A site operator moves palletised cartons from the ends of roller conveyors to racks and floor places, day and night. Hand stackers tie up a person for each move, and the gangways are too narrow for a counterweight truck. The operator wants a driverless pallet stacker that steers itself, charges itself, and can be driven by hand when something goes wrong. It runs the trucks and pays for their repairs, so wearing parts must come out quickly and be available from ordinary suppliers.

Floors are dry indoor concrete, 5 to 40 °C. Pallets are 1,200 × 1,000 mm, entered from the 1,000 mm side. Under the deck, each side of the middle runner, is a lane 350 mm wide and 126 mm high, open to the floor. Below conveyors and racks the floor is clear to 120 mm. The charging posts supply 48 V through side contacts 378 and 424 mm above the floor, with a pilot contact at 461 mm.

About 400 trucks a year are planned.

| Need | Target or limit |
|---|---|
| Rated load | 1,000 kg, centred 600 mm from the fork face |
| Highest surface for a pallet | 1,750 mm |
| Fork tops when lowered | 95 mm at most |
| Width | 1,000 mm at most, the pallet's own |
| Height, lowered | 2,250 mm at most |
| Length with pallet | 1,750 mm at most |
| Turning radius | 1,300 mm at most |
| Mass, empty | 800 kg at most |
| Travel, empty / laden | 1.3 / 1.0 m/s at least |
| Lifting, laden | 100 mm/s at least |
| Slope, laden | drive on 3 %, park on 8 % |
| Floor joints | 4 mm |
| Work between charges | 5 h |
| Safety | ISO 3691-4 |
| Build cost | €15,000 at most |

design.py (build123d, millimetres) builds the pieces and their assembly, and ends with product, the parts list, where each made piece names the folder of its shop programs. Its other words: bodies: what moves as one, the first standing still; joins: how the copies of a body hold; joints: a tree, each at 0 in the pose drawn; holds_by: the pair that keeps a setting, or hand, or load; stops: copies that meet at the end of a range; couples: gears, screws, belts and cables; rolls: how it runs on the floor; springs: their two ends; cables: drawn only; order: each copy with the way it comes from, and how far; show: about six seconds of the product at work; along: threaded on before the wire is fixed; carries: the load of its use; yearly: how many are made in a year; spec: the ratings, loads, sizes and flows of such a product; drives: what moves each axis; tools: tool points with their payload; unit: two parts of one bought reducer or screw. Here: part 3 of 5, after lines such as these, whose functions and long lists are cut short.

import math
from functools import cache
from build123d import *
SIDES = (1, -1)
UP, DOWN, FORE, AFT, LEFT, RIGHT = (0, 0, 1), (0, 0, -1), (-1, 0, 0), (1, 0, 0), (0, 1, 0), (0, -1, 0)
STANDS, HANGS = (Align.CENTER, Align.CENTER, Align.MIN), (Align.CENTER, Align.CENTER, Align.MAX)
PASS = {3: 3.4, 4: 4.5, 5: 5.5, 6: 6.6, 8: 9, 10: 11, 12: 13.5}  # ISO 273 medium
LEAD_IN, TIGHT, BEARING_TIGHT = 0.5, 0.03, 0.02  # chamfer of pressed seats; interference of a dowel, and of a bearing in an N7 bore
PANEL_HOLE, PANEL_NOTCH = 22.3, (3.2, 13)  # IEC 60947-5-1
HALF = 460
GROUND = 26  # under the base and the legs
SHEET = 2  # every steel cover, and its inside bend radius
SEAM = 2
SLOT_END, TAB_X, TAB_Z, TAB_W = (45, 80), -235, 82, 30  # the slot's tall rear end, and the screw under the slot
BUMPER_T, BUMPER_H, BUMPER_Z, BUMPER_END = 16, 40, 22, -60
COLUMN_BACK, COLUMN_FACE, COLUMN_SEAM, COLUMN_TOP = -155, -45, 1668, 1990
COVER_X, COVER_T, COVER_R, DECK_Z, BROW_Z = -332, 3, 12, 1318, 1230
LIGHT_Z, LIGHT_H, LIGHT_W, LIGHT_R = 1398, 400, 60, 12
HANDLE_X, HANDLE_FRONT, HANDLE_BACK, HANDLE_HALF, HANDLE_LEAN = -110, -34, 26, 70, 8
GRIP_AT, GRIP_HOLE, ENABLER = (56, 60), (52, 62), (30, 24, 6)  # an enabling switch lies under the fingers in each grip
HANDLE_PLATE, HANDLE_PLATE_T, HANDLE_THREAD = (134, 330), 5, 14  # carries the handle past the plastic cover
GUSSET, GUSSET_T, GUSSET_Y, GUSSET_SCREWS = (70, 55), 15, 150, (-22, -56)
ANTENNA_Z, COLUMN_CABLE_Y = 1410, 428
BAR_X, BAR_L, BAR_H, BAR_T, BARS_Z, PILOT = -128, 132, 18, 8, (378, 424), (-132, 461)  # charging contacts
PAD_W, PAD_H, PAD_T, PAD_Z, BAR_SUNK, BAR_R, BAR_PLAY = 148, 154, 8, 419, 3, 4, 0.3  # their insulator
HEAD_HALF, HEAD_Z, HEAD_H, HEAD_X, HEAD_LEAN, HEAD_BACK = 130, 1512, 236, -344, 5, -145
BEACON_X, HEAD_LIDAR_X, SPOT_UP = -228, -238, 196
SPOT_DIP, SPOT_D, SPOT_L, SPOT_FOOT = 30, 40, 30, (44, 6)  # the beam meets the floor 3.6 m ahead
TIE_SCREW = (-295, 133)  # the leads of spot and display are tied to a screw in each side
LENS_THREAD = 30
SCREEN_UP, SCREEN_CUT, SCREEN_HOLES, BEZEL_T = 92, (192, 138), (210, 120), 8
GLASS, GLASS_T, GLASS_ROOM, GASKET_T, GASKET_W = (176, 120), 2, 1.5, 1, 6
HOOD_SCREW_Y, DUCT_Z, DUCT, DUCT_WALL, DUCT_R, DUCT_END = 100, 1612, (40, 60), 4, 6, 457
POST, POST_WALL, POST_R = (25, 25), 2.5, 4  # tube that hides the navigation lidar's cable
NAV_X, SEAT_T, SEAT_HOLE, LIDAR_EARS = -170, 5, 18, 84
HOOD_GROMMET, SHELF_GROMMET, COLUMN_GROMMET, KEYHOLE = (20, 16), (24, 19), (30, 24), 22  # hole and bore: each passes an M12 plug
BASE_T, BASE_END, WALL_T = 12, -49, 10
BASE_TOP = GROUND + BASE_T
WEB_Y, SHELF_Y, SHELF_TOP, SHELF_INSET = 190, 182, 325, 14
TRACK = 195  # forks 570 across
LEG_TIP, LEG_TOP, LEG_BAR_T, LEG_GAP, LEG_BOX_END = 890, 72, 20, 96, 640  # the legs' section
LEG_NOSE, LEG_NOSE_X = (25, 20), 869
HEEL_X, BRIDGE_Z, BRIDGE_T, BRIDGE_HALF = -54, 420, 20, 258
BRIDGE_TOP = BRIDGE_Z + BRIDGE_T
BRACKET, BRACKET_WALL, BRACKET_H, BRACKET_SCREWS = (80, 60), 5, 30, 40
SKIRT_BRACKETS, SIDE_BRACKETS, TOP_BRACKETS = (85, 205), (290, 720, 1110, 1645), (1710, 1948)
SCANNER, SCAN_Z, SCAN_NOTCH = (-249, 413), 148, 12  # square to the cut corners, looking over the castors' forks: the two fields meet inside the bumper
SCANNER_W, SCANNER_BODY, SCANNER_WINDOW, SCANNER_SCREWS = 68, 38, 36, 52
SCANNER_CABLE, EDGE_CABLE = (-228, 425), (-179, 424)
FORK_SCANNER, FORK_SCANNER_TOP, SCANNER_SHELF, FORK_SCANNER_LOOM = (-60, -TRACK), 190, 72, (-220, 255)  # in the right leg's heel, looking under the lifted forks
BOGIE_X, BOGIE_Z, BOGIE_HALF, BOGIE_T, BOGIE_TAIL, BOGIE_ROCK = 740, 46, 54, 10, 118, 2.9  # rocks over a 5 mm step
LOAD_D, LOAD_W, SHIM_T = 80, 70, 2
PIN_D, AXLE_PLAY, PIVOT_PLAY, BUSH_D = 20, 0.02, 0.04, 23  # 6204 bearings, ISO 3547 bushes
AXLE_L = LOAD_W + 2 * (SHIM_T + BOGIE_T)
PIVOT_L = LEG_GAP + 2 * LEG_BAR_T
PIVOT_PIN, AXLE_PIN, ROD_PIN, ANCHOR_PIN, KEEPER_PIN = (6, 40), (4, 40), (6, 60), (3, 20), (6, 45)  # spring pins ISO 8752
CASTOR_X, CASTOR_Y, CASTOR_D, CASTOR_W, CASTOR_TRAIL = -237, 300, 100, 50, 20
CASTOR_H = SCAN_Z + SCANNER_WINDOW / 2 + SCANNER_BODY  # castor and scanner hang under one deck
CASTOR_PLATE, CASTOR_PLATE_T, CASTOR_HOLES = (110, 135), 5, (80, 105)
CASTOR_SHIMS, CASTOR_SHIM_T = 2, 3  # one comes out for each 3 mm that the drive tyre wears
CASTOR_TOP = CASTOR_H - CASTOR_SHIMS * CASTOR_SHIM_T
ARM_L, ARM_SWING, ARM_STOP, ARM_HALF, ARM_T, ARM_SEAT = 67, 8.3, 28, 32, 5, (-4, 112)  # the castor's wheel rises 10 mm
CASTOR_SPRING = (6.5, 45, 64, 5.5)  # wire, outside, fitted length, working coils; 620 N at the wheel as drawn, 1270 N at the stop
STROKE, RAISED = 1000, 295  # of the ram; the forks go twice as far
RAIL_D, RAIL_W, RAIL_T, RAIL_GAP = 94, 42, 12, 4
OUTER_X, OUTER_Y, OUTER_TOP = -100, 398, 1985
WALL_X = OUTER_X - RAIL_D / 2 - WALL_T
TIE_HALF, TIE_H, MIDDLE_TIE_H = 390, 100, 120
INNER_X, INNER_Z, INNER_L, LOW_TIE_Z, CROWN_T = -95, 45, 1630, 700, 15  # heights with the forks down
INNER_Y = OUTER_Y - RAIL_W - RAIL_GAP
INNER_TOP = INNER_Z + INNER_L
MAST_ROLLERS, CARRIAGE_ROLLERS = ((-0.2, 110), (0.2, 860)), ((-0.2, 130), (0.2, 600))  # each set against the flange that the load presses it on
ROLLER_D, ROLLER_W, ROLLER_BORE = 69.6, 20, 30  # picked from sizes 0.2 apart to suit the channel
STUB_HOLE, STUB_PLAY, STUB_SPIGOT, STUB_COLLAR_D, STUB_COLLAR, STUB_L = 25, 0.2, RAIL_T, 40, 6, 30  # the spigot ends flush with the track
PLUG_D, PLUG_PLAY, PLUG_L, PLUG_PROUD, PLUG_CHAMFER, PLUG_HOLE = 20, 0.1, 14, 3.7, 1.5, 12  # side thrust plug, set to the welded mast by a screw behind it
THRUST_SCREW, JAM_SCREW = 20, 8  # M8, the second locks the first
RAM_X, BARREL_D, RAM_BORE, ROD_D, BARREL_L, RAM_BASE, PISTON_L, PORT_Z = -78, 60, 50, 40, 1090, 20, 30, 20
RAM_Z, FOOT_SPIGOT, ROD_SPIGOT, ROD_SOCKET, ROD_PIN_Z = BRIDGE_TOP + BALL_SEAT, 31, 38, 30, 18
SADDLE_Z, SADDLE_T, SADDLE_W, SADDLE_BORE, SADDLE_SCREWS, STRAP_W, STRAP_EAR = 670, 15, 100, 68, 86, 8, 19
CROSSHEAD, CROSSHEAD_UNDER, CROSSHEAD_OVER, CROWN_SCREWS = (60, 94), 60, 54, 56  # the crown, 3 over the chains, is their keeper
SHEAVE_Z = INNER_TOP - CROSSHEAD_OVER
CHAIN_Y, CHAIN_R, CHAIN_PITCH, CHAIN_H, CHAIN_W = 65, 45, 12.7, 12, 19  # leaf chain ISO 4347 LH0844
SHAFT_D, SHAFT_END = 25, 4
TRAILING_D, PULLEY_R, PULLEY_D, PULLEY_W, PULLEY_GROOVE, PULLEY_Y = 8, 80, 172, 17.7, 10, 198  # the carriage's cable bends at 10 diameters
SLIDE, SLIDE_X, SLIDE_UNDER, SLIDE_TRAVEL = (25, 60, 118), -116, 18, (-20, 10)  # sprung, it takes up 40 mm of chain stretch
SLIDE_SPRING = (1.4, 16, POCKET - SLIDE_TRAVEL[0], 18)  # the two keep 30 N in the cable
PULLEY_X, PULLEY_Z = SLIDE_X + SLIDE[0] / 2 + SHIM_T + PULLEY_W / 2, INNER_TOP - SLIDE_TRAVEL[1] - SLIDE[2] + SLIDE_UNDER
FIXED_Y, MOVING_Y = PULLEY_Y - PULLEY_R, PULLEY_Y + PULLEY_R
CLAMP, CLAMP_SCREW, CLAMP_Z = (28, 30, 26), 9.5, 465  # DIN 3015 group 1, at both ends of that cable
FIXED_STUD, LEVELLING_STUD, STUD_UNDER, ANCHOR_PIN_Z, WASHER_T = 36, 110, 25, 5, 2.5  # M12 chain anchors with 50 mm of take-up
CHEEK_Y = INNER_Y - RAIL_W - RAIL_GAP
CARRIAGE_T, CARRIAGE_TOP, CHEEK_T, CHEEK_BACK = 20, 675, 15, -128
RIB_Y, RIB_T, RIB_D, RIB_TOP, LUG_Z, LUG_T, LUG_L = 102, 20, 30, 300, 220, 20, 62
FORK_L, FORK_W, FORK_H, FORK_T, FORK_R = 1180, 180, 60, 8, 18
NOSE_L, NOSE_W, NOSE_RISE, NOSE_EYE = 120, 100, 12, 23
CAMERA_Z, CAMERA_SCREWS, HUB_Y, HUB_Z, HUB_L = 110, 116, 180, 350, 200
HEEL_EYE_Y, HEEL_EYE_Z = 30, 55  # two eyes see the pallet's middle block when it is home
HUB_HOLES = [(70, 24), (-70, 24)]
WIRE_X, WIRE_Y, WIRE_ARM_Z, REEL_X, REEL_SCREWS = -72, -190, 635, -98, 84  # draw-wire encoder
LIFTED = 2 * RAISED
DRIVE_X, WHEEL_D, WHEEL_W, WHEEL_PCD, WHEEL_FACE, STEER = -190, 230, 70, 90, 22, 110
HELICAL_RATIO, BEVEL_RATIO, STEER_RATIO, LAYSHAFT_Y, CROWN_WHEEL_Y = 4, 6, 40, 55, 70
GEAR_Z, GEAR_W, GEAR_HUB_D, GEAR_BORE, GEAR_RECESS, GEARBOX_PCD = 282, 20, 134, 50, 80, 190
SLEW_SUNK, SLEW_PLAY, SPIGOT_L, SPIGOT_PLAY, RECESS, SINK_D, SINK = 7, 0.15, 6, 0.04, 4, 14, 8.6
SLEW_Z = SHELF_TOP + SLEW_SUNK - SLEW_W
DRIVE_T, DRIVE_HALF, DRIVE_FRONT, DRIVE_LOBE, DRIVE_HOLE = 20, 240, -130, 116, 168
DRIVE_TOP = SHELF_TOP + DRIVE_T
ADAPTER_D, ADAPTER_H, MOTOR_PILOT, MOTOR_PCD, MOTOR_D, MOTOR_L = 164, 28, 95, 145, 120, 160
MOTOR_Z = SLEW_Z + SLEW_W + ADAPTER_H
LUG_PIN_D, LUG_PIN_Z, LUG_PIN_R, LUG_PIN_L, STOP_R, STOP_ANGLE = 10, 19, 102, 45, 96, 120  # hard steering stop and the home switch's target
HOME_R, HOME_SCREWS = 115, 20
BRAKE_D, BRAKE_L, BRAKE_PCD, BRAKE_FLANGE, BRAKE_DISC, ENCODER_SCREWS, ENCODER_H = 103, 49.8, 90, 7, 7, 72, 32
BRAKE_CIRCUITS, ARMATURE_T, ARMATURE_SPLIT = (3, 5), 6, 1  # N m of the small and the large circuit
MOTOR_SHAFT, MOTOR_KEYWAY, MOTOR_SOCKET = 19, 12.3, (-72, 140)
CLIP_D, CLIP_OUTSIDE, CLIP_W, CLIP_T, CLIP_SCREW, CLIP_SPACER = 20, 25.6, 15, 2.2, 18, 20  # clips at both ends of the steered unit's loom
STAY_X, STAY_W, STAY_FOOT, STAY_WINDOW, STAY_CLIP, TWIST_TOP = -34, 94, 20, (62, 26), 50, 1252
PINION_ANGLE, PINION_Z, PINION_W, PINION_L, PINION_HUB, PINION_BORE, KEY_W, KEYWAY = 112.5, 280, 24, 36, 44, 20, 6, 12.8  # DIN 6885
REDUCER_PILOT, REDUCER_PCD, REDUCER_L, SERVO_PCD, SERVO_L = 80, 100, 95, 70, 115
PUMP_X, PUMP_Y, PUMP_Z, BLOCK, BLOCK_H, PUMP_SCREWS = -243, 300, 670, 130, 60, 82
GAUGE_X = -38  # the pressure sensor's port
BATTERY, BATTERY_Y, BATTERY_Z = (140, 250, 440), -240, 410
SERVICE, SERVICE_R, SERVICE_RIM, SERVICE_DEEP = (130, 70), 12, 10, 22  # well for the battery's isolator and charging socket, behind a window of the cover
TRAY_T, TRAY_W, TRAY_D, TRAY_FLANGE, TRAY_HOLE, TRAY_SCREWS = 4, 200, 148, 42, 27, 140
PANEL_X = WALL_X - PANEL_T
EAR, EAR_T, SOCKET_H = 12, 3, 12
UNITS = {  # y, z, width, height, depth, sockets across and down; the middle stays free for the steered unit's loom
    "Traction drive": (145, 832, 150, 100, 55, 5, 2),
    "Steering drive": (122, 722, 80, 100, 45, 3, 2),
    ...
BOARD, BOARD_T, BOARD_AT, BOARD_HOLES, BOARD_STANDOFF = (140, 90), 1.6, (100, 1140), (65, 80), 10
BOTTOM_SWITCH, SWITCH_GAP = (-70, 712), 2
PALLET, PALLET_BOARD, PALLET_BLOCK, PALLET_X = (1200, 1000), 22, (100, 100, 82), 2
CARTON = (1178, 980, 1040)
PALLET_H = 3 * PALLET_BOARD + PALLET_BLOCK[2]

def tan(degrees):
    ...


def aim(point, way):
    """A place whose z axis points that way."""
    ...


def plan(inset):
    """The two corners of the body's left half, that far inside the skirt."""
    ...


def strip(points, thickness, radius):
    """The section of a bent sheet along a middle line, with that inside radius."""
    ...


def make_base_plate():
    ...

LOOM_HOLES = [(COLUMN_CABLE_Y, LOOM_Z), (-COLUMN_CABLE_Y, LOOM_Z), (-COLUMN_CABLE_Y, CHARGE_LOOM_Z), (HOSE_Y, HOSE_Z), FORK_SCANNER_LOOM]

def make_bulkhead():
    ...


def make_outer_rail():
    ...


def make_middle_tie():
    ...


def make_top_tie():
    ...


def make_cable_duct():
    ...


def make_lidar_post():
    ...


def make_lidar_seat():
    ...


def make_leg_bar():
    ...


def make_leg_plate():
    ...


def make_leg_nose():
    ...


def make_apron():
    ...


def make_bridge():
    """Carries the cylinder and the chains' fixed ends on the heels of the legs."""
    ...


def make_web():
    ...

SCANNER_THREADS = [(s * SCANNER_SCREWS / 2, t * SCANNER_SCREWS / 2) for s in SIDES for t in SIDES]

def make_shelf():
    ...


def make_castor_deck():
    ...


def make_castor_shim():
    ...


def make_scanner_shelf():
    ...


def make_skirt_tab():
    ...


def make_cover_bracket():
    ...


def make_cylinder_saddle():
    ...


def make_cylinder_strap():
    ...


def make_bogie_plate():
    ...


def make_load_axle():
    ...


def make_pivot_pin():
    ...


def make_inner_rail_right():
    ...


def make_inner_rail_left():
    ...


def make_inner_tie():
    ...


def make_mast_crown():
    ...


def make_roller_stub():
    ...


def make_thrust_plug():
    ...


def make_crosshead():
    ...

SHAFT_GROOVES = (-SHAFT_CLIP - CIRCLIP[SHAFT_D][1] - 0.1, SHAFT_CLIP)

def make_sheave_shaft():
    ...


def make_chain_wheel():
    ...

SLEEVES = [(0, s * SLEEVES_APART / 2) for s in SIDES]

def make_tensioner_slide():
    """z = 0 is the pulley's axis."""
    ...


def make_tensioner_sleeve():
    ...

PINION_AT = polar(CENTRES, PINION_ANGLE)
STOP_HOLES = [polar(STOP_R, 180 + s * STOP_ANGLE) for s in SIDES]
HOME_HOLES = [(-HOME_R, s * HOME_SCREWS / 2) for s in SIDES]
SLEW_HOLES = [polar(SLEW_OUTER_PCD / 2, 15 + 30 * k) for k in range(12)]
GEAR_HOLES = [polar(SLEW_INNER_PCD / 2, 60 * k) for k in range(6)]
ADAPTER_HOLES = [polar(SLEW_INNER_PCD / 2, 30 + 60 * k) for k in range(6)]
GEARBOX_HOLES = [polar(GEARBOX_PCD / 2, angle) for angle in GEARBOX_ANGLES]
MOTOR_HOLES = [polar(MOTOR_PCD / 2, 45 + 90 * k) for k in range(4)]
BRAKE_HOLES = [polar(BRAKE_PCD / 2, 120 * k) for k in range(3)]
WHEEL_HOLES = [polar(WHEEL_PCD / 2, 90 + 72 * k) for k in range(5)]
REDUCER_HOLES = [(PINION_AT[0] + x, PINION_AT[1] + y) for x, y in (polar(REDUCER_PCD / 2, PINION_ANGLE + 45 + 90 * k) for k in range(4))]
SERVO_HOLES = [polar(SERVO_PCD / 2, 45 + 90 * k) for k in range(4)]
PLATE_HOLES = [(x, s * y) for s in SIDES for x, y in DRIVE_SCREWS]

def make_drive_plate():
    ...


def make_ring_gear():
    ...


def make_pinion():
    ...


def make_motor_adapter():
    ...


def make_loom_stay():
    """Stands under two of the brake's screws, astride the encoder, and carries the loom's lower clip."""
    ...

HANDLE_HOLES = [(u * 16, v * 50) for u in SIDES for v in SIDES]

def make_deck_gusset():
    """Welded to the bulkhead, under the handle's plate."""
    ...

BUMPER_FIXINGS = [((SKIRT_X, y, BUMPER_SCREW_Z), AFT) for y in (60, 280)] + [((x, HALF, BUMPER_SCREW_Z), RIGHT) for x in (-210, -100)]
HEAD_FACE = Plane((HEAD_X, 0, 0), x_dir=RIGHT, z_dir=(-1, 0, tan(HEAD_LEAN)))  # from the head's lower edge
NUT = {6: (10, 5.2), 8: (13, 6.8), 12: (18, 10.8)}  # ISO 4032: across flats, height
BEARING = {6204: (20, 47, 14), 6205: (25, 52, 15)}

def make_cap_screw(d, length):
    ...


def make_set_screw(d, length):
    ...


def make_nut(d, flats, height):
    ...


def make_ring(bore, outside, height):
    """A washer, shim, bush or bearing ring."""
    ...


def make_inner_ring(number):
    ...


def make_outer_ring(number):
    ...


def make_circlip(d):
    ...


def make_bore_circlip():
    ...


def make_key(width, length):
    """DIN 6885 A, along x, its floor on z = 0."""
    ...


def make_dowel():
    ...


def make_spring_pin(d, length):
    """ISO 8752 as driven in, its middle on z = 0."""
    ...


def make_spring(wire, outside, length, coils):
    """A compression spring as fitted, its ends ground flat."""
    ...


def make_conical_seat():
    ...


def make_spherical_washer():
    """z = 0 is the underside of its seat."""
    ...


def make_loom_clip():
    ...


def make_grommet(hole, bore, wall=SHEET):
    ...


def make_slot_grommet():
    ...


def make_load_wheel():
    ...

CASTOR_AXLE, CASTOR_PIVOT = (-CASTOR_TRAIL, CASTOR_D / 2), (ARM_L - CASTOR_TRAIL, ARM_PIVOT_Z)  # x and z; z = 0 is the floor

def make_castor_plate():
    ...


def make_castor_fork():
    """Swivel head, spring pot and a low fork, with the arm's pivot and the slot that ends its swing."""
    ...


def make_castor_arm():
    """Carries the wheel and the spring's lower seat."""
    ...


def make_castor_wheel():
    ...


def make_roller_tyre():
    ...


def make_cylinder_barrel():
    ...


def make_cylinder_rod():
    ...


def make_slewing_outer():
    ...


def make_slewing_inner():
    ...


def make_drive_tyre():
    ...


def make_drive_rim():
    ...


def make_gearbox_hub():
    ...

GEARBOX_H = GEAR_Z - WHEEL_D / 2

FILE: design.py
def make_gearbox_layshaft(play=0):
    """Helical wheel above, bevel pinion below, two bearings between; z = 0 is the axle."""
    with BuildPart() as shaft:
        for radius, low, high in ((7.9, 34, GEARBOX_H - 16), (12, 58, 72), (12, 108, 122), (43.9, GEARBOX_H - 36, GEARBOX_H - 17)):
            with Locations((0, 0, low - play)):
                Cylinder(radius + play, high - low + 2 * play, align=STANDS)
    return shaft.part


def make_gearbox_case():
    """Helical stage above the wheel, bevel stage beside it; z = 0 is the axle."""
    room = make_gearbox_layshaft(0.3)
    with BuildPart() as case:
        with BuildSketch(Plane.XZ.offset(-40)):
            Circle(62)
            Rectangle(70, GEARBOX_H - 20, align=(Align.CENTER, Align.MIN))
        extrude(amount=-60)
        chamfer(case.faces().sort_by(Axis.Y)[-1].edges(), 5)
        with BuildSketch(Plane.XY.offset(GEARBOX_H)):
            with Locations((0, LAYSHAFT_Y / 2)):
                SlotCenterToCenter(LAYSHAFT_Y, 100, rotation=90)
        extrude(amount=-44)
        with Locations((0, 0, GEARBOX_H)):
            Cylinder(GEARBOX_PCD / 2 + 13, 12, align=HANGS)
            Cylinder((GEAR_RECESS - SPIGOT_PLAY) / 2, RECESS - 1, align=STANDS)
            Hole(16.05, 36)
        with Locations(*[(x, y, GEARBOX_H) for x, y in GEARBOX_HOLES]):
            Hole(PASS[8] / 2, 12)
        with Locations(aim((0, CROWN_WHEEL_Y, 0), LEFT)):
            Cylinder(52, 14.2, mode=Mode.SUBTRACT)
        with Locations(aim((0, 40, 0), LEFT)):
            Cylinder(22.55, 51, align=STANDS, mode=Mode.SUBTRACT)
        with Locations((0, LAYSHAFT_Y, 0)):
            add(room, mode=Mode.SUBTRACT)
    return case.part


def make_gearbox_input():
    """Pinion shaft with a keyed socket for the motor; z = 0 is the motor's flange."""
    with BuildPart() as shaft:
        with Locations((0, 0, -8)):
            Cylinder(16, MOTOR_Z - GEAR_Z + 8, align=HANGS)
            Cylinder(11, MOTOR_Z - GEAR_Z + 27.9, align=HANGS)
        Hole(MOTOR_SHAFT / 2, 40)
        Box(MOTOR_KEYWAY, KEY_W, 40, align=(Align.MIN, Align.CENTER, Align.MAX), mode=Mode.SUBTRACT)
    return shaft.part


def make_traction_stator():
    with BuildPart() as motor:
        Cylinder(MOTOR_D / 2, MOTOR_L, align=STANDS)
        with Locations((0, 0, 60)), PolarLocations(MOTOR_D / 2, 24):
            Box(8, 6, 84, mode=Mode.SUBTRACT)  # cooling ribs
        Cylinder(ADAPTER_D / 2, 12, align=STANDS)
        Cylinder((MOTOR_PILOT - SPIGOT_PLAY) / 2, RECESS - 1, align=HANGS)
        with Locations((MOTOR_SOCKET[0], 0, MOTOR_SOCKET[1])):
            Box(34, 32, 32, align=HANGS)  # power socket
        with Locations((0, 0, 22)):
            Cylinder(31, MOTOR_L - 44, align=STANDS, mode=Mode.SUBTRACT)
        Hole(10.05)
        with Locations(*MOTOR_HOLES):
            Hole(PASS[8] / 2, 12)
        with Locations(*[(x, y, MOTOR_L) for x, y in BRAKE_HOLES]):
            Hole(5 / 2, 15)
    return motor.part


MOTOR_KEY, BRAKE_KEY, PINION_KEY, SERVO_KEY = [Pos(floor, 0, z) * Rot(0, 90, 0) for floor, z in ((6, -24), (6, MOTOR_L + 17), (6.5, 18), (4, -18))]


def make_traction_rotor():
    seats = [MOTOR_KEY * make_key(KEY_W, 25), BRAKE_KEY * make_key(KEY_W, 20)]
    with BuildPart() as rotor:
        Cylinder(MOTOR_SHAFT / 2, 40, align=HANGS)
        Cylinder(20 / 2, MOTOR_L, align=STANDS)
        Cylinder(MOTOR_SHAFT / 2, MOTOR_L + 30, align=STANDS)
        Cylinder(10 / 2, MOTOR_L + BRAKE_L + 18, align=STANDS)
        with Locations((0, 0, 22.1)):
            Cylinder(30.5, MOTOR_L - 44.2, align=STANDS)
        add(seats, mode=Mode.SUBTRACT)
    return rotor.part


def make_brake_body():
    """Two circuits on one disc: each half of the armature has its own springs, coil and lead."""
    with BuildPart() as body:
        Cylinder(BRAKE_D / 2, BRAKE_L, align=STANDS)
        chamfer(body.edges().sort_by(Axis.Z)[-1], 1)
        with Locations((0, 0, BRAKE_FLANGE)):
            Cylinder(BRAKE_D / 2, BRAKE_DISC, align=STANDS, mode=Mode.SUBTRACT)  # the disc runs between flange and armature
            Box(ARMATURE_SPLIT, BRAKE_D, BRAKE_DISC + ARMATURE_T, align=STANDS, mode=Mode.SUBTRACT)
        with Locations(*BRAKE_HOLES):
            Cylinder(5, 20, align=STANDS)
            Hole(PASS[5] / 2)
        Hole(15.5)
        with Locations(*[(0, s * ENCODER_SCREWS / 2, BRAKE_L) for s in SIDES]):
            Hole(4 / 2, 9)
    return body.part


def make_brake_disc():
    with BuildPart() as disc:
        with Locations((0, 0, BRAKE_FLANGE)):
            Cylinder(BRAKE_PCD / 2 - 6.5, BRAKE_DISC, align=STANDS)
            Cylinder(15, 20, align=STANDS)
        Hole(MOTOR_SHAFT / 2)
        Box(MOTOR_KEYWAY, KEY_W, BRAKE_L, align=(Align.MIN, Align.CENTER, Align.MIN), mode=Mode.SUBTRACT)
    return disc.part


def make_traction_encoder():
    with BuildPart() as encoder:
        Cylinder(29, ENCODER_H, align=STANDS)
        chamfer(encoder.edges().sort_by(Axis.Z)[-1], 2)
        extrude(ears(ENCODER_SCREWS), amount=EAR_T)
        Hole(5.05, 20)
    return encoder.part


def make_reducer_case():
    with BuildPart() as case:
        with BuildSketch():
            RectangleRounded(90, 90, 8)
            with PolarLocations(REDUCER_PCD / 2, 4, 45):
                Circle(PASS[6] / 2, mode=Mode.SUBTRACT)
        extrude(amount=10)
        Cylinder(41, REDUCER_L, align=STANDS)
        Cylinder((REDUCER_PILOT - SPIGOT_PLAY) / 2, DRIVE_T, align=HANGS)
        Hole(12.55)
        with Locations((0, 0, 20)):
            Cylinder(30.5, 20.2, mode=Mode.SUBTRACT)
        with Locations((0, 0, REDUCER_L)):
            Hole(25, RECESS)
        with Locations(*[(x, y, REDUCER_L) for x, y in SERVO_HOLES]):
            Hole(5 / 2, 12)
    return case.part


def make_reducer_output():
    """z = 0 is the pinion's lower face."""
    carrier, seat = DRIVE_TOP - PINION_Z + 20, PINION_KEY * make_key(KEY_W, 25)
    with BuildPart() as shaft:
        with Locations((0, 0, PINION_L)):
            Cylinder(PINION_BORE / 2, PINION_L - 1, align=HANGS)
            chamfer(shaft.edges().sort_by(Axis.Z)[0], LEAD_IN)
            Cylinder(12.5, carrier - PINION_L, align=STANDS)
        with Locations((0, 0, carrier)):
            Cylinder(30, 20)  # planet carrier
        Hole(6 / 2, 18)
        add(seat, mode=Mode.SUBTRACT)
    return shaft.part


def make_reducer_input():
    """Sun shaft with a keyed socket for the motor; z = 0 is the motor's flange."""
    with BuildPart() as shaft:
        with Locations((0, 0, -5)):
            Cylinder(12.5, REDUCER_L - 35.2, align=HANGS)
        Hole(14 / 2, 30)
        Box(9.3, 5, 30, align=(Align.MIN, Align.CENTER, Align.MAX), mode=Mode.SUBTRACT)
    return shaft.part


def make_steering_stator():
    with BuildPart() as motor:
        Box(60, 60, SERVO_L, align=STANDS)
        chamfer(motor.edges().filter_by(Axis.Z), 3)
        with Locations(*[(x, y, 8) for x, y in SERVO_HOLES]):
            Box(13, 13, SERVO_L, align=STANDS, mode=Mode.SUBTRACT)
            Hole(PASS[5] / 2)
        Cylinder(24.98, RECESS - 1, align=HANGS)
        with Locations((0, 0, 12)):
            Cylinder(15.5, 70, align=STANDS, mode=Mode.SUBTRACT)
        Hole(7.05, 96)
        with Locations((12, 10, SERVO_L), (-12, 10, SERVO_L)):
            Cylinder(7, SOCKET_H, align=STANDS)
    return motor.part


def make_steering_rotor():
    seat = SERVO_KEY * make_key(5, 20)
    with BuildPart() as rotor:
        Cylinder(14 / 2, 30, align=HANGS)
        Cylinder(14 / 2, 95, align=STANDS)
        with Locations((0, 0, 12.1)):
            Cylinder(15, 69.8, align=STANDS)
        add(seat, mode=Mode.SUBTRACT)
    return rotor.part


# ---------------------------------------------------------------- Bought units: electrics and sensors


def ears(spacing, width=16, rotation=90):
    """A unit's foot, with two holes for M4 screws."""
    with BuildSketch() as foot:
        RectangleRounded(spacing + EAR, width, 4, rotation=rotation)
        with PolarLocations(spacing / 2, 2, rotation):
            Circle(PASS[4] / 2, mode=Mode.SUBTRACT)
    return foot.sketch


def sockets(name):
    """Where the keyed sockets stand on a unit's face."""
    *_, width, height, _, across, down = UNITS[name]
    step = min((width - 20) / max(across - 1, 1), 40)
    return [((k - (across - 1) / 2) * step, ((down - 1) / 2 - row) * (height - 26) / max(down - 1, 1)) for row in range(down) for k in range(across)]


def make_unit(name, finned=False, round_case=False):
    """A cased unit on the electrical panel, its foot on z = 0."""
    width, height, depth = UNITS[name][2:5]
    with BuildPart() as unit:
        with BuildSketch():
            RectangleRounded(width, height, width / 2 - 2 if round_case else 5)
        extrude(amount=depth)
        chamfer(unit.edges().group_by(Axis.Z)[-1], 1.5)
        if finned:
            with Locations((0, 0, depth)), GridLocations(10, 0, int(width / 10) - 1, 1):
                Box(6, height - 50, 24, mode=Mode.SUBTRACT)
        extrude(ears(width + EAR, height / 2, 0), amount=EAR_T)
        with Locations(*[(u, v, depth) for u, v in sockets(name)]):
            Cylinder(7, SOCKET_H, align=STANDS)
    return unit.part


BATTERY_SOCKETS = [(-50, BATTERY[1] / 2 + SOCKET_H, z) for z in (410, 375, 340, 305)]  # plus, minus, auxiliary, CAN
SERVICE_HOLES = [(-BATTERY[0] / 2, s * SERVICE[0] / 4, BATTERY[2] / 2) for s in SIDES]


def make_battery():
    with BuildPart() as battery:
        Box(*BATTERY, align=STANDS)
        fillet(battery.edges().filter_by(Axis.Y), 6)
        with Locations(*[aim(at, LEFT) for at in BATTERY_SOCKETS]):
            Cylinder(11, SOCKET_H, align=HANGS)
        with Locations(*[aim((-BATTERY[0] / 2, s * TRAY_SCREWS / 2, z), FORE) for s in SIDES for z in (TRAY_HOLE, BATTERY[2] - TRAY_HOLE)]):
            Hole(6 / 2, 10)
        with Locations((-BATTERY[0] / 2, 0, 330), (-BATTERY[0] / 2, 0, 110)):
            Box(36, 110, 30, mode=Mode.SUBTRACT)  # hand holds
        with BuildSketch(Plane.YZ.offset(-BATTERY[0] / 2)):
            with Locations((0, BATTERY[2] / 2)):
                RectangleRounded(*[size + 2 * SERVICE_RIM for size in SERVICE], SERVICE_R + SERVICE_RIM)
                RectangleRounded(*SERVICE, SERVICE_R, mode=Mode.SUBTRACT)
        extrude(amount=-SERVICE_DEEP)
        with Locations(*[aim(at, FORE) for at in SERVICE_HOLES]):
            Hole(22 / 2, 16)
    return battery.part


def make_isolator_knob():
    with BuildPart() as knob:
        Cylinder(24, 6, align=STANDS)
        with BuildSketch():
            SlotOverall(46, 12, rotation=90)
        extrude(amount=SERVICE_DEEP)
        fillet(knob.edges().group_by(Axis.Z)[-1], 3)
        Cylinder(22 / 2, 14, align=HANGS)
    return knob.part

@cache
def make_scanner():
    """Hangs under z = 0 and looks along +y, 135 degrees to each side, from the middle of its window."""
    with BuildPart() as scanner:
        with BuildSketch():
            RectangleRounded(SCANNER_W, SCANNER_W, 8)
        extrude(amount=-SCANNER_BODY)
        with Locations((0, 0, -SCANNER_BODY)):
            Cone(25, 32, SCANNER_WINDOW, align=HANGS)
        Cylinder(7, 22, align=STANDS)
        with Locations(*SCANNER_THREADS):
            Hole(5 / 2, 10)
    return scanner.part


def make_navigation_lidar():
    with BuildPart() as lidar:
        Cylinder(23, 48, align=STANDS)
        fillet(lidar.edges().sort_by(Axis.Z)[-1], 5)
        with BuildSketch(Plane.XY.offset(22)):
            Circle(25)
            Circle(21, mode=Mode.SUBTRACT)
        extrude(amount=16, mode=Mode.SUBTRACT)
        extrude(ears(LIDAR_EARS, 24), amount=EAR_T)
    return lidar.part


def make_obstacle_lidar():
    with BuildPart() as lidar:
        with Locations((0, 0, 18)):
            Cylinder(32, 62, align=STANDS)
        fillet(lidar.edges().sort_by(Axis.Z)[-1], 22)
        chamfer(lidar.edges().sort_by(Axis.Z)[0], 6)
        Cylinder(24, 18, align=STANDS)
        Cylinder(7, SOCKET_H, align=HANGS)
        extrude(ears(LIDAR_EARS, 24), amount=EAR_T)
    return lidar.part


@cache
def make_barrel_sensor():
    """M12 x 1, its eye on z = 0 looking up."""
    with BuildPart() as sensor:
        Cylinder(12 / 2, 28, align=HANGS)
        chamfer(sensor.edges().filter_by(GeomType.CIRCLE), LEAD_IN)
    return sensor.part


def make_home_switch():
    with BuildPart() as switch:
        with BuildSketch():
            RectangleRounded(22, HOME_SCREWS + 12, 2)
            with GridLocations(0, HOME_SCREWS, 1, 2):
                Circle(PASS[4] / 2, mode=Mode.SUBTRACT)
        extrude(amount=12)
    return switch.part


def make_pallet_camera():
    with BuildPart() as camera:
        with BuildSketch():
            RectangleRounded(90, 26, 8)
        extrude(amount=2 - CARRIAGE_T)
        with Locations((0, 0, 2 - CARRIAGE_T)), GridLocations(28, 0, 3, 1):
            Hole(7, 1)
        extrude(ears(CAMERA_SCREWS, 36, 0), amount=EAR_T)
        Box(60, 30, 9, align=STANDS)
    return camera.part


def make_fork_hub():
    with BuildPart() as hub:
        with BuildSketch():
            with Locations((0, 7)):
                RectangleRounded(HUB_L, 50, 4)
            with Locations(*HUB_HOLES):
                Circle(PASS[4] / 2, mode=Mode.SUBTRACT)
        extrude(amount=EAR_T)
        with BuildSketch():
            RectangleRounded(HUB_L, 36, 4)
        extrude(amount=24)
    return hub.part


def make_head_hub():
    with BuildPart() as hub:
        with BuildSketch():
            RectangleRounded(HUB_L, 70, 5)
        extrude(amount=36)
        extrude(ears(HUB_L + EAR, 30, 0), amount=EAR_T)
        with Locations((0, 0, 36)), GridLocations(40, 0, 5, 1):
            Cylinder(7, SOCKET_H, align=STANDS)
    return hub.part


def make_wire_encoder():
    with BuildPart() as reel:
        Box(72, 60, 72, align=STANDS)
        fillet(reel.edges().filter_by(Axis.Y).group_by(Axis.Z)[-1], 10)
        with Locations((WIRE_X - REEL_X, 0, 60)):
            Cylinder(6, 26, align=STANDS)
        extrude(ears(REEL_SCREWS, 30), amount=EAR_T)
    return reel.part


def make_wire_end():
    with BuildPart() as end:
        Cylinder(5 / 2, FORK_T, align=STANDS)
        with BuildSketch():
            RegularPolygon(4, 6, major_radius=False)
        extrude(amount=-14)
    return end.part


def make_display():
    with BuildPart() as display:
        with BuildSketch():
            RectangleRounded(SCREEN_HOLES[0] + 16, SCREEN_CUT[1] + 16, 8)
        extrude(amount=BEZEL_T)
        with Locations((0, 0, BEZEL_T)):
            Box(GLASS[0] + 2 * GLASS_ROOM, GLASS[1] + 2 * GLASS_ROOM, GLASS_T + GASKET_T, align=HANGS, mode=Mode.SUBTRACT)
        with BuildSketch():
            RectangleRounded(SCREEN_CUT[0] - 1, SCREEN_CUT[1] - 1, 3)
        extrude(amount=-32)
        with GridLocations(*SCREEN_HOLES, 2, 2):
            Hole(4 / 2, 7)
    return display.part


def make_display_glass():
    with BuildPart() as glass:
        Box(*GLASS, GLASS_T, align=HANGS)
    return glass.part


def make_display_gasket():
    with BuildPart() as gasket:
        with BuildSketch():
            Rectangle(*GLASS)
            Rectangle(GLASS[0] - 2 * GASKET_W, GLASS[1] - 2 * GASKET_W, mode=Mode.SUBTRACT)
        extrude(amount=-GASKET_T)
    return gasket.part


@cache
def make_panel_fitting(d, height, radius, behind=14, mouth=0):
    """A round unit for a 22 mm panel hole: what stands in front of the panel, its threaded neck, and the thread for a lens."""
    with BuildPart() as fitting:
        Cylinder(d / 2, height, align=STANDS)
        fillet(fitting.edges().sort_by(Axis.Z)[-1], radius)
        Cylinder(22 / 2, behind, align=HANGS)
        if mouth:
            with Locations((0, 0, height)):
                Hole(mouth / 2, SPIGOT_L + 2)
    return fitting.part


SPOT_MOUTH = Pos(0, 6, 4) * Rot(SPOT_DIP, 0, 0) * Pos(0, 0, SPOT_L)


def make_warning_spot():
    """A lamp for a 22 mm panel hole, its barrel leaning down; a nib in the hole's notch keeps it so."""
    with BuildPart() as lamp:
        with Locations(SPOT_MOUTH):
            Cylinder(SPOT_D / 2, 2 * SPOT_L, align=HANGS)
        fillet(lamp.faces().sort_by(Axis.Z)[-1].edges(), 2)
        split(bisect_by=Plane.XY)
        Cylinder(SPOT_FOOT[0] / 2, SPOT_FOOT[1], align=STANDS)
        Cylinder(22 / 2, 14, align=HANGS)
        Box(PANEL_NOTCH[0] - 0.2, PANEL_NOTCH[1] - 0.2, SHEET - 0.2, align=(Align.CENTER, Align.MIN, Align.MAX))
        with Locations(SPOT_MOUTH):
            Hole(LENS_THREAD / 2, SPIGOT_L + 2)
    return lamp.part


@cache
def make_cap(d, height, radius, neck=0):
    """The lens or the button on a fitting."""
    with BuildPart() as cap:
        Cylinder(d / 2, height, align=STANDS)
        fillet(cap.edges().sort_by(Axis.Z)[-1], radius)
        if neck:
            Cylinder(neck / 2, SPIGOT_L, align=HANGS)
    return cap.part


@cache
def make_stop_body():
    with BuildPart() as body:
        Cylinder(30, 1.5, align=STANDS)
        Cylinder(29.5 / 2, 11, align=STANDS)
        Cylinder(22 / 2, 47, align=HANGS)
    return body.part


@cache
def make_stop_head():
    with BuildPart() as head:
        with Locations((0, 0, 9)):
            Cylinder(20, 17, align=STANDS)
        fillet(head.edges().sort_by(Axis.Z)[-1], 7)
        Cylinder(10, 9, align=STANDS)
    return head.part


def make_key_switch():
    barrel = make_panel_fitting(30, 8, 2, 40)
    with BuildPart() as switch:
        add(barrel)
        with BuildSketch(Plane.XZ):
            Rectangle(8, 16, align=(Align.CENTER, Align.MIN))
            with Locations((0, 21)):
                RectangleRounded(20, 16, 6)
        extrude(amount=1, both=True)
    return switch.part


def make_control_handle():
    """Two grips round a middle pod, for driving by hand."""
    with BuildPart() as handle:
        with BuildSketch(Plane.YZ) as front:
            Polygon((-HANDLE_HALF, 0), (HANDLE_HALF, 0), (110, 40), (100, 114), (-100, 114), (-110, 40), align=None)
            fillet([v for v in front.vertices() if v.Y > 1], 28)
            with Locations(*[(s * GRIP_AT[0], GRIP_AT[1]) for s in SIDES]):
                RectangleRounded(*GRIP_HOLE, 18, mode=Mode.SUBTRACT)
        extrude(amount=40, both=True)
        with BuildSketch(Plane.XZ):
            Polygon((HANDLE_FRONT, 0), (HANDLE_BACK, 0), (31, 120), (HANDLE_FRONT + 120 * tan(HANDLE_LEAN), 120), align=None)
        extrude(amount=120, both=True, mode=Mode.INTERSECT)
        flanks = handle.faces().sort_by(SortBy.AREA)[-2:]
        fillet([edge for face in flanks for edge in face.edges() if edge.center().Z > 1], 7)
        with Locations(*HANDLE_HOLES):
            Hole(5 / 2, HANDLE_THREAD)
        Cylinder(8, 16, align=HANGS)
    return handle.part


def make_handle_pad():
    with BuildPart() as pad:
        with BuildSketch():
            with Locations(((HANDLE_FRONT + HANDLE_BACK) / 2, 0)):
                Rectangle(HANDLE_BACK - HANDLE_FRONT, 2 * HANDLE_HALF)
            Circle(PANEL_HOLE / 2, mode=Mode.SUBTRACT)
            with Locations(*HANDLE_HOLES):
                Circle(PASS[5] / 2, mode=Mode.SUBTRACT)
        extrude(amount=GASKET_T)
    return pad.part


def make_belly_button():
    with BuildPart() as button:
        with BuildSketch():
            RectangleRounded(34, 40, 10)
        extrude(amount=10)
        fillet(button.edges().group_by(Axis.Z)[-1], 5)
    return button.part


@cache
def make_enabling_switch():
    with BuildPart() as switch:
        with BuildSketch():
            RectangleRounded(*ENABLER[:2], 6)
        extrude(amount=ENABLER[2])
        fillet(switch.edges().group_by(Axis.Z)[-1], 3)
    return switch.part


@cache
def make_bumper_left():
    front, side = plan(-BUMPER_T / 2)
    section = strip([(front[0], SEAM / 2), front, side, (BUMPER_END, side[1])], BUMPER_T, 2 * SHEET)
    with BuildPart() as bumper:
        extrude(Plane.XY.offset(BUMPER_Z) * section, amount=BUMPER_H, dir=UP)
        rims = bumper.edges().filter_by(Plane.XY)
        fillet([edge for edge in rims if edge.center().Y > SEAM and edge.center().X < BUMPER_END - 1], 3.5)
        with Locations(*[aim(*fixing) for fixing in BUMPER_FIXINGS]):
            Hole(5 / 2, 10)
    return bumper.part


def make_bumper_right():
    with BuildPart() as bumper:
        mirror(make_bumper_left(), Plane.XZ)
    return bumper.part


@cache
def make_bumper_cap():
    with BuildPart() as cap:
        Box(14, BUMPER_T, BUMPER_H, align=(Align.MIN, Align.CENTER, Align.MIN))
        fillet(cap.edges().filter_by(Axis.X), 3.5)
    return cap.part


def make_pallet():
    length, width = PALLET
    block = PALLET_BLOCK[0]
    with BuildPart() as pallet:
        with Locations((0, 0, 0), (0, 0, PALLET_BOARD + PALLET_BLOCK[2])), GridLocations(0, (width - block) / 2, 1, 3):
            Box(length, block, PALLET_BOARD, align=STANDS)
        with Locations((0, 0, PALLET_BOARD)), GridLocations((length - block) / 2, (width - block) / 2, 3, 3):
            Box(*PALLET_BLOCK, align=STANDS)
        with Locations((0, 0, PALLET_H)), GridLocations((length - 144) / 7, 0, 8, 1):
            Box(144, width, PALLET_BOARD, align=HANGS)
    return pallet.part


def make_carton():
    with BuildPart() as carton:
        Box(*CARTON, align=STANDS)
        with Locations((0, 0, CARTON[2] / 2)):
            Box(*[size - 24 for size in CARTON], mode=Mode.SUBTRACT)
    return carton.part


# ---------------------------------------------------------------- Places


def across(x, y, z, side=1):
    return aim((x, y, z), (0, side, 0))


def facing(x, y, z):
    """A place on an upright wall, its z axis toward the drive end and its y axis up."""
    return Plane((x, y, z), x_dir=RIGHT, z_dir=FORE).location


def spots(at, points, z=0, down=False):
    """Places for screws at these points of a piece."""
    return [at * Pos(x, y, z) * Rot(180 * down, 0, 0) for x, y in points]


def pair(at, dx, dy, z, down=False):
    return spots(at, [(s * dx / 2, s * dy / 2) for s in SIDES], z, down)


TURNED = {1: Rot(0, 0, 0), -1: Rot(0, 0, 180)}
FLIPPED = {1: Rot(0, 0, 0), -1: Rot(180, 0, 0)}
MAST, CARRIAGE, DRIVE, HEAD = Pos(0, 0, RAISED), Pos(0, 0, LIFTED), Pos(DRIVE_X, 0, 0), Pos(0, 0, HEAD_Z)
LEG_BARS_Y = [s * TRACK + t * (LEG_GAP + LEG_BAR_T) / 2 for s in SIDES for t in SIDES]
BOGIE_PLATES_Y = [s * TRACK + t * (AXLE_L - BOGIE_T) / 2 for s in SIDES for t in SIDES]
LOAD_WHEELS = [across(BOGIE_X + t * BOGIE_HALF, s * TRACK, LOAD_D / 2) for s in SIDES for t in SIDES]
CASTORS = [Pos(CASTOR_X, s * CASTOR_Y, 0) for s in SIDES]
CASTOR_WHEELS, CASTOR_ARMS = [[at * across(x, 0, z) for at in CASTORS] for x, z in (CASTOR_AXLE, CASTOR_PIVOT)]
CASTOR_SEATS = [at * Pos(ARM_SEAT[0], 0, ARM_SEAT[1]) for at in CASTORS]
STUBS = [MAST * across(OUTER_X + x, s * INNER_Y, z, s) for s in SIDES for x, z in MAST_ROLLERS]
STUBS += [CARRIAGE * across(INNER_X + x, s * CHEEK_Y, z, s) for s in SIDES for x, z in CARRIAGE_ROLLERS]
THRUST_SCREWS = [at * Pos(0, 0, STUB_L + PLUG_PROUD - PLUG_L - THRUST_SCREW) * FLIPPED[-1] for at in STUBS]
SHAFT = MAST * across(RAM_X, 0, SHEAVE_Z)
SHEAVES = [SHAFT * Pos(0, 0, s * CHAIN_Y) for s in SIDES]
BALL_SEATS = [Pos(RAM_X, 0, BRIDGE_TOP), MAST * Pos(RAM_X, 0, SHEAVE_Z - CROSSHEAD_UNDER) * FLIPPED[-1]]
TENSIONER = MAST * Pos(SLIDE_X, PULLEY_Y, PULLEY_Z)
PULLEY_SEAT, PULLEY = TENSIONER * aim((SLIDE[0] / 2, 0, 0), AFT), MAST * aim((PULLEY_X, PULLEY_Y, PULLEY_Z), AFT)
SLEEVE_FEET = spots(TENSIONER, SLEEVES, SLIDE_TRAVEL[0] - SLIDE_UNDER)
FIXED_ANCHORS = [Pos(RAM_X - CHAIN_R, s * CHAIN_Y, BRIDGE_Z + FIXED_STUD) for s in SIDES]
LUGS = [CARRIAGE * Pos(RAM_X + CHAIN_R, s * CHAIN_Y, LUG_Z + LUG_T / 2) for s in SIDES]
LEVELLING_ANCHORS = [at * Pos(0, 0, LEVELLING_STUD - STUD_UNDER - LUG_T / 2) for at in LUGS]
TIP_EYES = [CARRIAGE * aim((FORK_L - 1, s * TRACK, GROUND + NOSE_EYE), AFT) for s in SIDES]
HEEL_EYES = [CARRIAGE * aim((-1, s * HEEL_EYE_Y, HEEL_EYE_Z), AFT) for s in SIDES]
MAST_SWITCH = aim((INNER_X - RAIL_D / 2 - SWITCH_GAP, *BOTTOM_SWITCH), AFT)
CLAMPS = [Plane((PULLEY_X, FIXED_Y, SADDLE_Z + SADDLE_T / 2), x_dir=LEFT, z_dir=AFT).location, CARRIAGE * Plane((PULLEY_X, MOVING_Y, CLAMP_Z), x_dir=AFT, z_dir=RIGHT).location]
CAMERA, FORK_HUB = CARRIAGE * facing(-CARRIAGE_T, 0, CAMERA_Z), CARRIAGE * facing(-CARRIAGE_T, HUB_Y, HUB_Z)
REEL, WIRE_ARM = Pos(REEL_X, WIRE_Y, BRIDGE_TOP), CARRIAGE * Pos(WIRE_X, WIRE_Y, WIRE_ARM_Z)
WHEEL, LAYSHAFT, MOTOR = across(DRIVE_X, 0, WHEEL_D / 2), DRIVE * Pos(0, LAYSHAFT_Y, WHEEL_D / 2), DRIVE * Pos(0, 0, MOTOR_Z)
BRAKE, ENCODER = MOTOR * Pos(0, 0, MOTOR_L), MOTOR * Pos(0, 0, MOTOR_L + BRAKE_L)
LOOM_CLIPS = [ENCODER * facing(STAY_X, 0, STAY_CLIP), facing(WALL_X - CLIP_SPACER, 0, TWIST_TOP)]
PINION = DRIVE * Pos(*PINION_AT, PINION_Z)
REDUCER = DRIVE * Pos(*PINION_AT, DRIVE_TOP) * Rot(0, 0, PINION_ANGLE)
SERVO = REDUCER * Pos(0, 0, REDUCER_L)
PUMP = Pos(PUMP_X, PUMP_Y, PUMP_Z)
PACK = Pos(WALL_X - TRAY_D + BATTERY[0] / 2, BATTERY_Y, BATTERY_Z)
GAUGE = PUMP * aim((GAUGE_X, -BLOCK / 2, 0), RIGHT)
FORK_EYE = Pos(*FORK_SCANNER, FORK_SCANNER_TOP)
UNIT = {name: facing(PANEL_X, y, z) for name, (y, z, *_) in UNITS.items()}
OUTPUT_BOARD = facing(PANEL_X - BOARD_STANDOFF, *BOARD_AT)
LIGHTS = [Plane((OUTER_X, s * OUTER_Y, LIGHT_Z), x_dir=UP, z_dir=(0, s, 0)).location for s in SIDES]
PAD = Plane((BAR_X, -HALF, PAD_Z), x_dir=AFT, z_dir=RIGHT).location
ANTENNAS = [facing(COLUMN_BACK, s * COLUMN_CABLE_Y, ANTENNA_Z) for s in SIDES]
DISPLAY, SPOT = [HEAD * HEAD_FACE.location * Pos(0, up, 0) for up in (SCREEN_UP, SPOT_UP)]
BEACON, HEAD_LIDAR = HEAD * Pos(BEACON_X, 0, HEAD_H), HEAD * Pos(HEAD_LIDAR_X, 0, 0) * FLIPPED[-1]
HEAD_HUB, NAV_LIDAR = facing(WALL_X, 0, HEAD_Z + HEAD_H / 2), Pos(NAV_X, 0, OUTER_TOP + SEAT_T)
DUCTS = [Pos(WALL_X - DUCT[0] / 2, s * DUCT_END, DUCT_Z) * Rot(s * 90, 0, 0) for s in SIDES]
TIE_SCREWS = [HEAD * across(TIE_SCREW[0], s * HEAD_HALF, TIE_SCREW[1], s) for s in SIDES]
THIN_NUT, PANEL_NUT = (12, 17, 4), (22, 27, 5)


def bracket_screws(heights):
    return [across(OUTER_X + t * BRACKET_SCREWS / 2, s * HALF, z, s) for s in SIDES for z in heights for t in SIDES]


if __name__ == "__main__":
    assembly = Compound(children=[
        Pos(0, 0, GROUND) * make_base_plate(),  # Base plate-1
        Pos(WALL_X, 0, 0) * make_bulkhead(),  # Bulkhead-1
        *[Pos(OUTER_X, s * OUTER_Y, BASE_TOP) * TURNED[-s] * make_outer_rail() for s in SIDES],  # Outer rail
        Pos(WALL_X, 0, HEAD_Z + HEAD_H / 2) * make_middle_tie(),  # Middle tie-1
        Pos(WALL_X, 0, OUTER_TOP - TIE_H / 2) * make_top_tie(),  # Top tie-1
        *[at * make_cable_duct() for at in DUCTS],  # Cable duct
        Pos(WALL_X - POST[0] / 2, 0, HEAD_Z + HEAD_H + SEAM) * make_lidar_post(),  # Lidar post-1
        Pos(NAV_X, 0, OUTER_TOP) * make_lidar_seat(),  # Lidar seat-1
        *[Pos(0, y, 0) * make_leg_bar() for y in LEG_BARS_Y],  # Leg bar
        *[Pos(WALL_X + WALL_T, s * TRACK, z) * make_leg_plate() for s in SIDES for z in (GROUND, LEG_TOP - WALL_T)],  # Leg plate
        *[Pos(LEG_NOSE_X, s * TRACK, LEG_TOP - LEG_NOSE[1] / 2) * make_leg_nose() for s in SIDES],  # Leg nose
        Pos(HEEL_X - WALL_T, 0, BASE_TOP) * make_apron(),  # Apron-1
        Pos(RAM_X, 0, BRIDGE_Z) * make_bridge(),  # Bridge-1
        *[Pos(WALL_X, s * (WEB_Y + WALL_T / 2), 0) * make_web() for s in SIDES],  # Web
        *[Pos(0, 0, CASTOR_H + BASE_T / 2) * FLIPPED[s] * make_castor_deck() for s in SIDES],  # Castor deck
        *[Pos(0, 0, SHELF_TOP - BASE_T / 2) * FLIPPED[s] * make_shelf() for s in SIDES],  # Shelf
        *[Pos(OUTER_X, s * (OUTER_Y + BRACKET[1] / 2), z) * TURNED[s] * make_cover_bracket() for s in SIDES for z in SKIRT_BRACKETS + SIDE_BRACKETS + TOP_BRACKETS],  # Cover bracket
        Pos(RAM_X, 0, SADDLE_Z) * make_cylinder_saddle(),  # Cylinder saddle-1
        *[Pos(WALL_X, s * GUSSET_Y, DECK_Z) * make_deck_gusset() for s in SIDES],  # Deck gusset
        FORK_EYE * make_scanner_shelf(),  # Scanner shelf-1
        *[Pos(TAB_X, s * (HALF - SHEET - WALL_T / 2), BASE_TOP) * make_skirt_tab() for s in SIDES],  # Skirt tab
        *[facing(WALL_X, y, z) * make_slot_grommet() for y, z in LOOM_HOLES],  # Slot grommet
        *[Pos(x, s * y, z) * make_grommet(*SHELF_GROMMET, BASE_T) for s in SIDES for (x, y), z in ((SCANNER, SHELF_TOP), (EDGE_CABLE, SHELF_TOP), (EDGE_CABLE, CASTOR_H + BASE_T))],  # Shelf grommet

        *[Pos(BOGIE_X, y, BOGIE_Z) * make_bogie_plate() for y in BOGIE_PLATES_Y],  # Bogie plate
        *[across(BOGIE_X, y - BOGIE_T / 2, BOGIE_Z) * make_ring(PIN_D, BUSH_D + 0.06, BOGIE_T) for y in BOGIE_PLATES_Y],  # Pivot bush
        *[across(BOGIE_X, s * TRACK, BOGIE_Z, s) * make_pivot_pin() for s in SIDES],  # Pivot pin
        *[Pos(BOGIE_X, s * (TRACK + (PIVOT_L - LEG_BAR_T) / 2), (GROUND + LEG_TOP) / 2) * make_spring_pin(*PIVOT_PIN) for s in SIDES],  # Pivot roll pin
        *[at * make_load_axle() for at in LOAD_WHEELS],  # Load axle
        *[Pos(BOGIE_X + t * BOGIE_HALF, y, BOGIE_Z - 2) * make_spring_pin(*AXLE_PIN) for y in BOGIE_PLATES_Y for t in SIDES],  # Axle roll pin
        *[at * make_load_wheel() for at in LOAD_WHEELS],  # Load wheel
        *[at * FLIPPED[s] * Pos(0, 0, LOAD_W / 2 - BEARING[6204][2]) * make_inner_ring(6204) for at in LOAD_WHEELS for s in SIDES],  # Wheel bearing inner
        *[at * FLIPPED[s] * Pos(0, 0, LOAD_W / 2 - BEARING[6204][2]) * make_outer_ring(6204) for at in LOAD_WHEELS for s in SIDES],  # Wheel bearing outer
        *[at * FLIPPED[s] * Pos(0, 0, LOAD_W / 2) * make_ring(PIN_D + 0.1, 28, SHIM_T) for at in LOAD_WHEELS for s in SIDES],  # Wheel shim
        *[at * Pos(0, 0, CASTOR_TOP + k * CASTOR_SHIM_T) * make_castor_shim() for at in CASTORS for k in range(CASTOR_SHIMS)],  # Castor shim
        *[at * make_castor_plate() for at in CASTORS],  # Castor plate
        *[at * make_castor_fork() for at in CASTORS],  # Castor fork
        *[at * make_castor_arm() for at in CASTORS],  # Castor arm
        *[at * make_spring(*CASTOR_SPRING) for at in CASTOR_SEATS],  # Castor spring
        *[at * make_castor_wheel() for at in CASTOR_WHEELS],  # Castor wheel
        *[at * hole * Pos(0, 0, CASTOR_TOP - CASTOR_PLATE_T) * FLIPPED[-1] * make_cap_screw(8, 25) for at in CASTORS for hole in GridLocations(*CASTOR_HOLES, 2, 2)],  # Castor screw

        DRIVE * Pos(0, 0, SHELF_TOP) * make_drive_plate(),  # Drive plate-1
        *[at * make_cap_screw(10, 30) for at in spots(DRIVE, PLATE_HOLES, DRIVE_TOP)],  # Drive plate screw
        DRIVE * Pos(0, 0, SLEW_Z) * make_slewing_outer(),  # Slewing ring outer-1
        DRIVE * Pos(0, 0, SLEW_Z) * make_slewing_inner(),  # Slewing ring inner-1
        *[at * make_cap_screw(8, 25) for at in spots(DRIVE, SLEW_HOLES, SLEW_Z + SINK, True)],  # Slewing ring screw
        DRIVE * Pos(0, 0, GEAR_Z) * make_ring_gear(),  # Ring gear-1
        *[at * make_cap_screw(8, 30) for at in spots(DRIVE, GEAR_HOLES, GEAR_Z + SINK, True)],  # Ring gear screw
        MOTOR * Pos(0, 0, -ADAPTER_H) * make_motor_adapter(),  # Motor adapter-1
        *[at * make_cap_screw(8, 35) for at in spots(MOTOR, ADAPTER_HOLES, -SINK)],  # Adapter screw
        MOTOR * aim((-LUG_PIN_R, 0, LUG_PIN_Z - ADAPTER_H), AFT) * make_dowel(),  # Steering stop pin-1
        *[at * make_cap_screw(8, 12) for at in spots(DRIVE, STOP_HOLES, DRIVE_TOP)],  # Steering stop screw
        DRIVE * Pos(-HOME_R, 0, DRIVE_TOP) * make_home_switch(),  # Home switch-1
        *[at * make_cap_screw(4, 20) for at in spots(DRIVE, HOME_HOLES, DRIVE_TOP + 12)],  # Home switch screw
        DRIVE * Pos(0, 0, WHEEL_D / 2) * make_gearbox_case(),  # Gearbox case-1
        WHEEL * make_gearbox_hub(),  # Gearbox hub-1
        LAYSHAFT * make_gearbox_layshaft(),  # Gearbox layshaft-1
        MOTOR * make_gearbox_input(),  # Gearbox input-1
        *[at * make_cap_screw(8, 25) for at in spots(DRIVE, GEARBOX_HOLES, GEAR_Z - 12, True)],  # Gearbox screw
        WHEEL * make_drive_rim(),  # Drive rim-1
        WHEEL * make_drive_tyre(),  # Drive tyre-1
        *[at * make_cap_screw(10, 25) for at in spots(WHEEL, WHEEL_HOLES, WHEEL_FACE - 12, True)],  # Wheel screw
        MOTOR * make_traction_stator(),  # Traction stator-1
        MOTOR * make_traction_rotor(),  # Traction rotor-1
        MOTOR * MOTOR_KEY * make_key(KEY_W, 25),  # Motor key-1
        MOTOR * BRAKE_KEY * make_key(KEY_W, 20),  # Brake key-1
        *[at * make_cap_screw(8, 25) for at in spots(MOTOR, MOTOR_HOLES, 12)],  # Traction motor screw
        BRAKE * make_brake_body(),  # Brake body-1
        BRAKE * make_brake_disc(),  # Brake disc-1
        ENCODER * make_loom_stay(),  # Loom stay-1
        *[at * make_cap_screw(5, 60) for at in spots(BRAKE, BRAKE_HOLES[:1], BRAKE_L) + spots(BRAKE, BRAKE_HOLES[1:], BRAKE_L + SHEET)],  # Brake screw
        ENCODER * make_traction_encoder(),  # Traction encoder-1
        *[at * make_cap_screw(4, 10) for at in pair(ENCODER, 0, ENCODER_SCREWS, EAR_T)],  # Encoder screw
        *[at * make_loom_clip() for at in LOOM_CLIPS],  # Loom clip
        LOOM_CLIPS[0] * Pos(CLIP_SCREW, 0, CLIP_T) * make_cap_screw(6, 12),  # Lower clip screw-1
        LOOM_CLIPS[0] * Pos(CLIP_SCREW, 0, -SHEET) * FLIPPED[-1] * make_nut(6, *NUT[6]),  # Lower clip nut-1
        LOOM_CLIPS[1] * Pos(CLIP_SCREW, 0, -CLIP_SPACER) * make_ring(6.4, 12, CLIP_SPACER),  # Clip spacer-1
        LOOM_CLIPS[1] * Pos(CLIP_SCREW, 0, CLIP_T) * make_cap_screw(6, 30),  # Upper clip screw-1
        REDUCER * make_reducer_case(),  # Reducer case-1
        PINION * make_reducer_output(),  # Reducer output-1
        SERVO * make_reducer_input(),  # Reducer input-1
        *[at * make_cap_screw(6, 20) for at in spots(DRIVE, REDUCER_HOLES, DRIVE_TOP + 10)],  # Reducer screw
        PINION * make_pinion(),  # Pinion-1
        PINION * PINION_KEY * make_key(KEY_W, 25),  # Pinion key-1
        PINION * Pos(0, 0, -3) * make_ring(PASS[6], 28, 3),  # Pinion washer-1
        PINION * Pos(0, 0, -3) * FLIPPED[-1] * make_cap_screw(6, 16),  # Pinion screw-1
        SERVO * make_steering_stator(),  # Steering stator-1

        SERVO * make_steering_rotor(),  # Steering rotor-1
        SERVO * SERVO_KEY * make_key(5, 20),  # Steering motor key-1
        *[at * make_cap_screw(5, 16) for at in spots(SERVO, SERVO_HOLES, 8)],  # Steering motor screw

        MAST * Pos(INNER_X, INNER_Y, INNER_Z) * TURNED[-1] * make_inner_rail_left(),  # Inner rail left-1
        MAST * Pos(INNER_X, -INNER_Y, INNER_Z) * make_inner_rail_right(),  # Inner rail right-1
        *[MAST * Pos(INNER_X - RAIL_D / 2, 0, z) * make_inner_tie() for z in (LOW_TIE_Z, INNER_TOP - TIE_H)],  # Inner tie
        MAST * Pos(INNER_X, 0, INNER_TOP) * make_mast_crown(),  # Mast crown-1
        *[at * make_roller_stub() for at in STUBS],  # Roller stub
        *[at * Pos(0, 0, STUB_COLLAR) * make_ring(ROLLER_BORE, STUB_COLLAR_D + 4, ROLLER_W) for at in STUBS],  # Guide roller inner
        *[at * Pos(0, 0, STUB_COLLAR) * make_roller_tyre() for at in STUBS],  # Guide roller
        *[at * Pos(0, 0, STUB_COLLAR + ROLLER_W) * make_circlip(ROLLER_BORE) for at in STUBS],  # Roller circlip
        *[at * Pos(0, 0, STUB_L + PLUG_PROUD) * make_thrust_plug() for at in STUBS],  # Thrust plug
        *[at * make_set_screw(8, THRUST_SCREW) for at in THRUST_SCREWS],  # Thrust screw
        *[at * Pos(0, 0, JAM_SCREW) * make_set_screw(8, JAM_SCREW) for at in THRUST_SCREWS],  # Jam screw
        *[at * make_conical_seat() for at in BALL_SEATS],  # Conical seat
        *[at * make_spherical_washer() for at in BALL_SEATS],  # Spherical washer
        Pos(RAM_X, 0, RAM_Z) * make_cylinder_barrel(),  # Cylinder barrel-1
        MAST * Pos(RAM_X, 0, RAM_Z + RAM_BASE) * make_cylinder_rod(),  # Cylinder rod-1
        BALL_SEATS[1] * aim((0, 0, -ROD_PIN_Z), AFT) * make_spring_pin(*ROD_PIN),  # Rod roll pin-1
        BALL_SEATS[0] * aim((0, 0, -BRIDGE_T / 2), AFT) * make_spring_pin(*ROD_PIN),  # Foot roll pin-1
        Pos(RAM_X, 0, SADDLE_Z) * make_ring(BARREL_D, SADDLE_BORE, SADDLE_T),  # Saddle liner-1
        Pos(RAM_X, 0, SADDLE_Z) * make_cylinder_strap(),  # Cylinder strap-1
        *[aim((RAM_X + STRAP_EAR, s * SADDLE_SCREWS / 2, SADDLE_Z + SADDLE_T / 2), AFT) * make_cap_screw(6, 30) for s in SIDES],  # Strap screw
        MAST * Pos(RAM_X, 0, SHEAVE_Z) * make_crosshead(),  # Crosshead-1
        *[at * make_cap_screw(10, 30) for at in pair(MAST * Pos(RAM_X, 0, INNER_TOP), 0, CROWN_SCREWS, CROWN_T)],  # Crown screw
        SHAFT * make_sheave_shaft(),  # Sheave shaft-1
        MAST * aim((RAM_X + (SHAFT_D - AXLE_PLAY) / 2 + 16, 0, SHEAVE_Z), AFT) * make_set_screw(8, 16),  # Shaft set screw-1
        *[at * make_chain_wheel() for at in SHEAVES],  # Chain wheel
        *[at * Pos(0, 0, -SHIM_T / 2) * make_bore_circlip() for at in SHEAVES],  # Bore circlip
        *[at * FLIPPED[s] * Pos(0, 0, SHIM_T / 2) * make_inner_ring(6205) for at in SHEAVES for s in SIDES],  # Sheave bearing inner
        *[at * FLIPPED[s] * Pos(0, 0, SHIM_T / 2) * make_outer_ring(6205) for at in SHEAVES for s in SIDES],  # Sheave bearing outer
        *[SHAFT * FLIPPED[s] * Pos(0, 0, CROSSHEAD[1] / 2) * make_ring(SHAFT_D + 0.1, 33, SHIM_T) for s in SIDES],  # Sheave shim
        *[SHAFT * Pos(0, 0, z + 0.05) * make_circlip(SHAFT_D) for z in SHAFT_GROOVES],  # Shaft circlip
        TENSIONER * make_tensioner_slide(),  # Tensioner slide-1
        *[at * make_tensioner_sleeve() for at in SLEEVE_FEET],  # Tensioner sleeve
        *[at * make_spring(*SLIDE_SPRING) for at in SLEEVE_FEET],  # Tensioner spring
        *[at * FLIPPED[-1] * make_ring(8.4, 24, SHIM_T) for at in SLEEVE_FEET],  # Tensioner washer
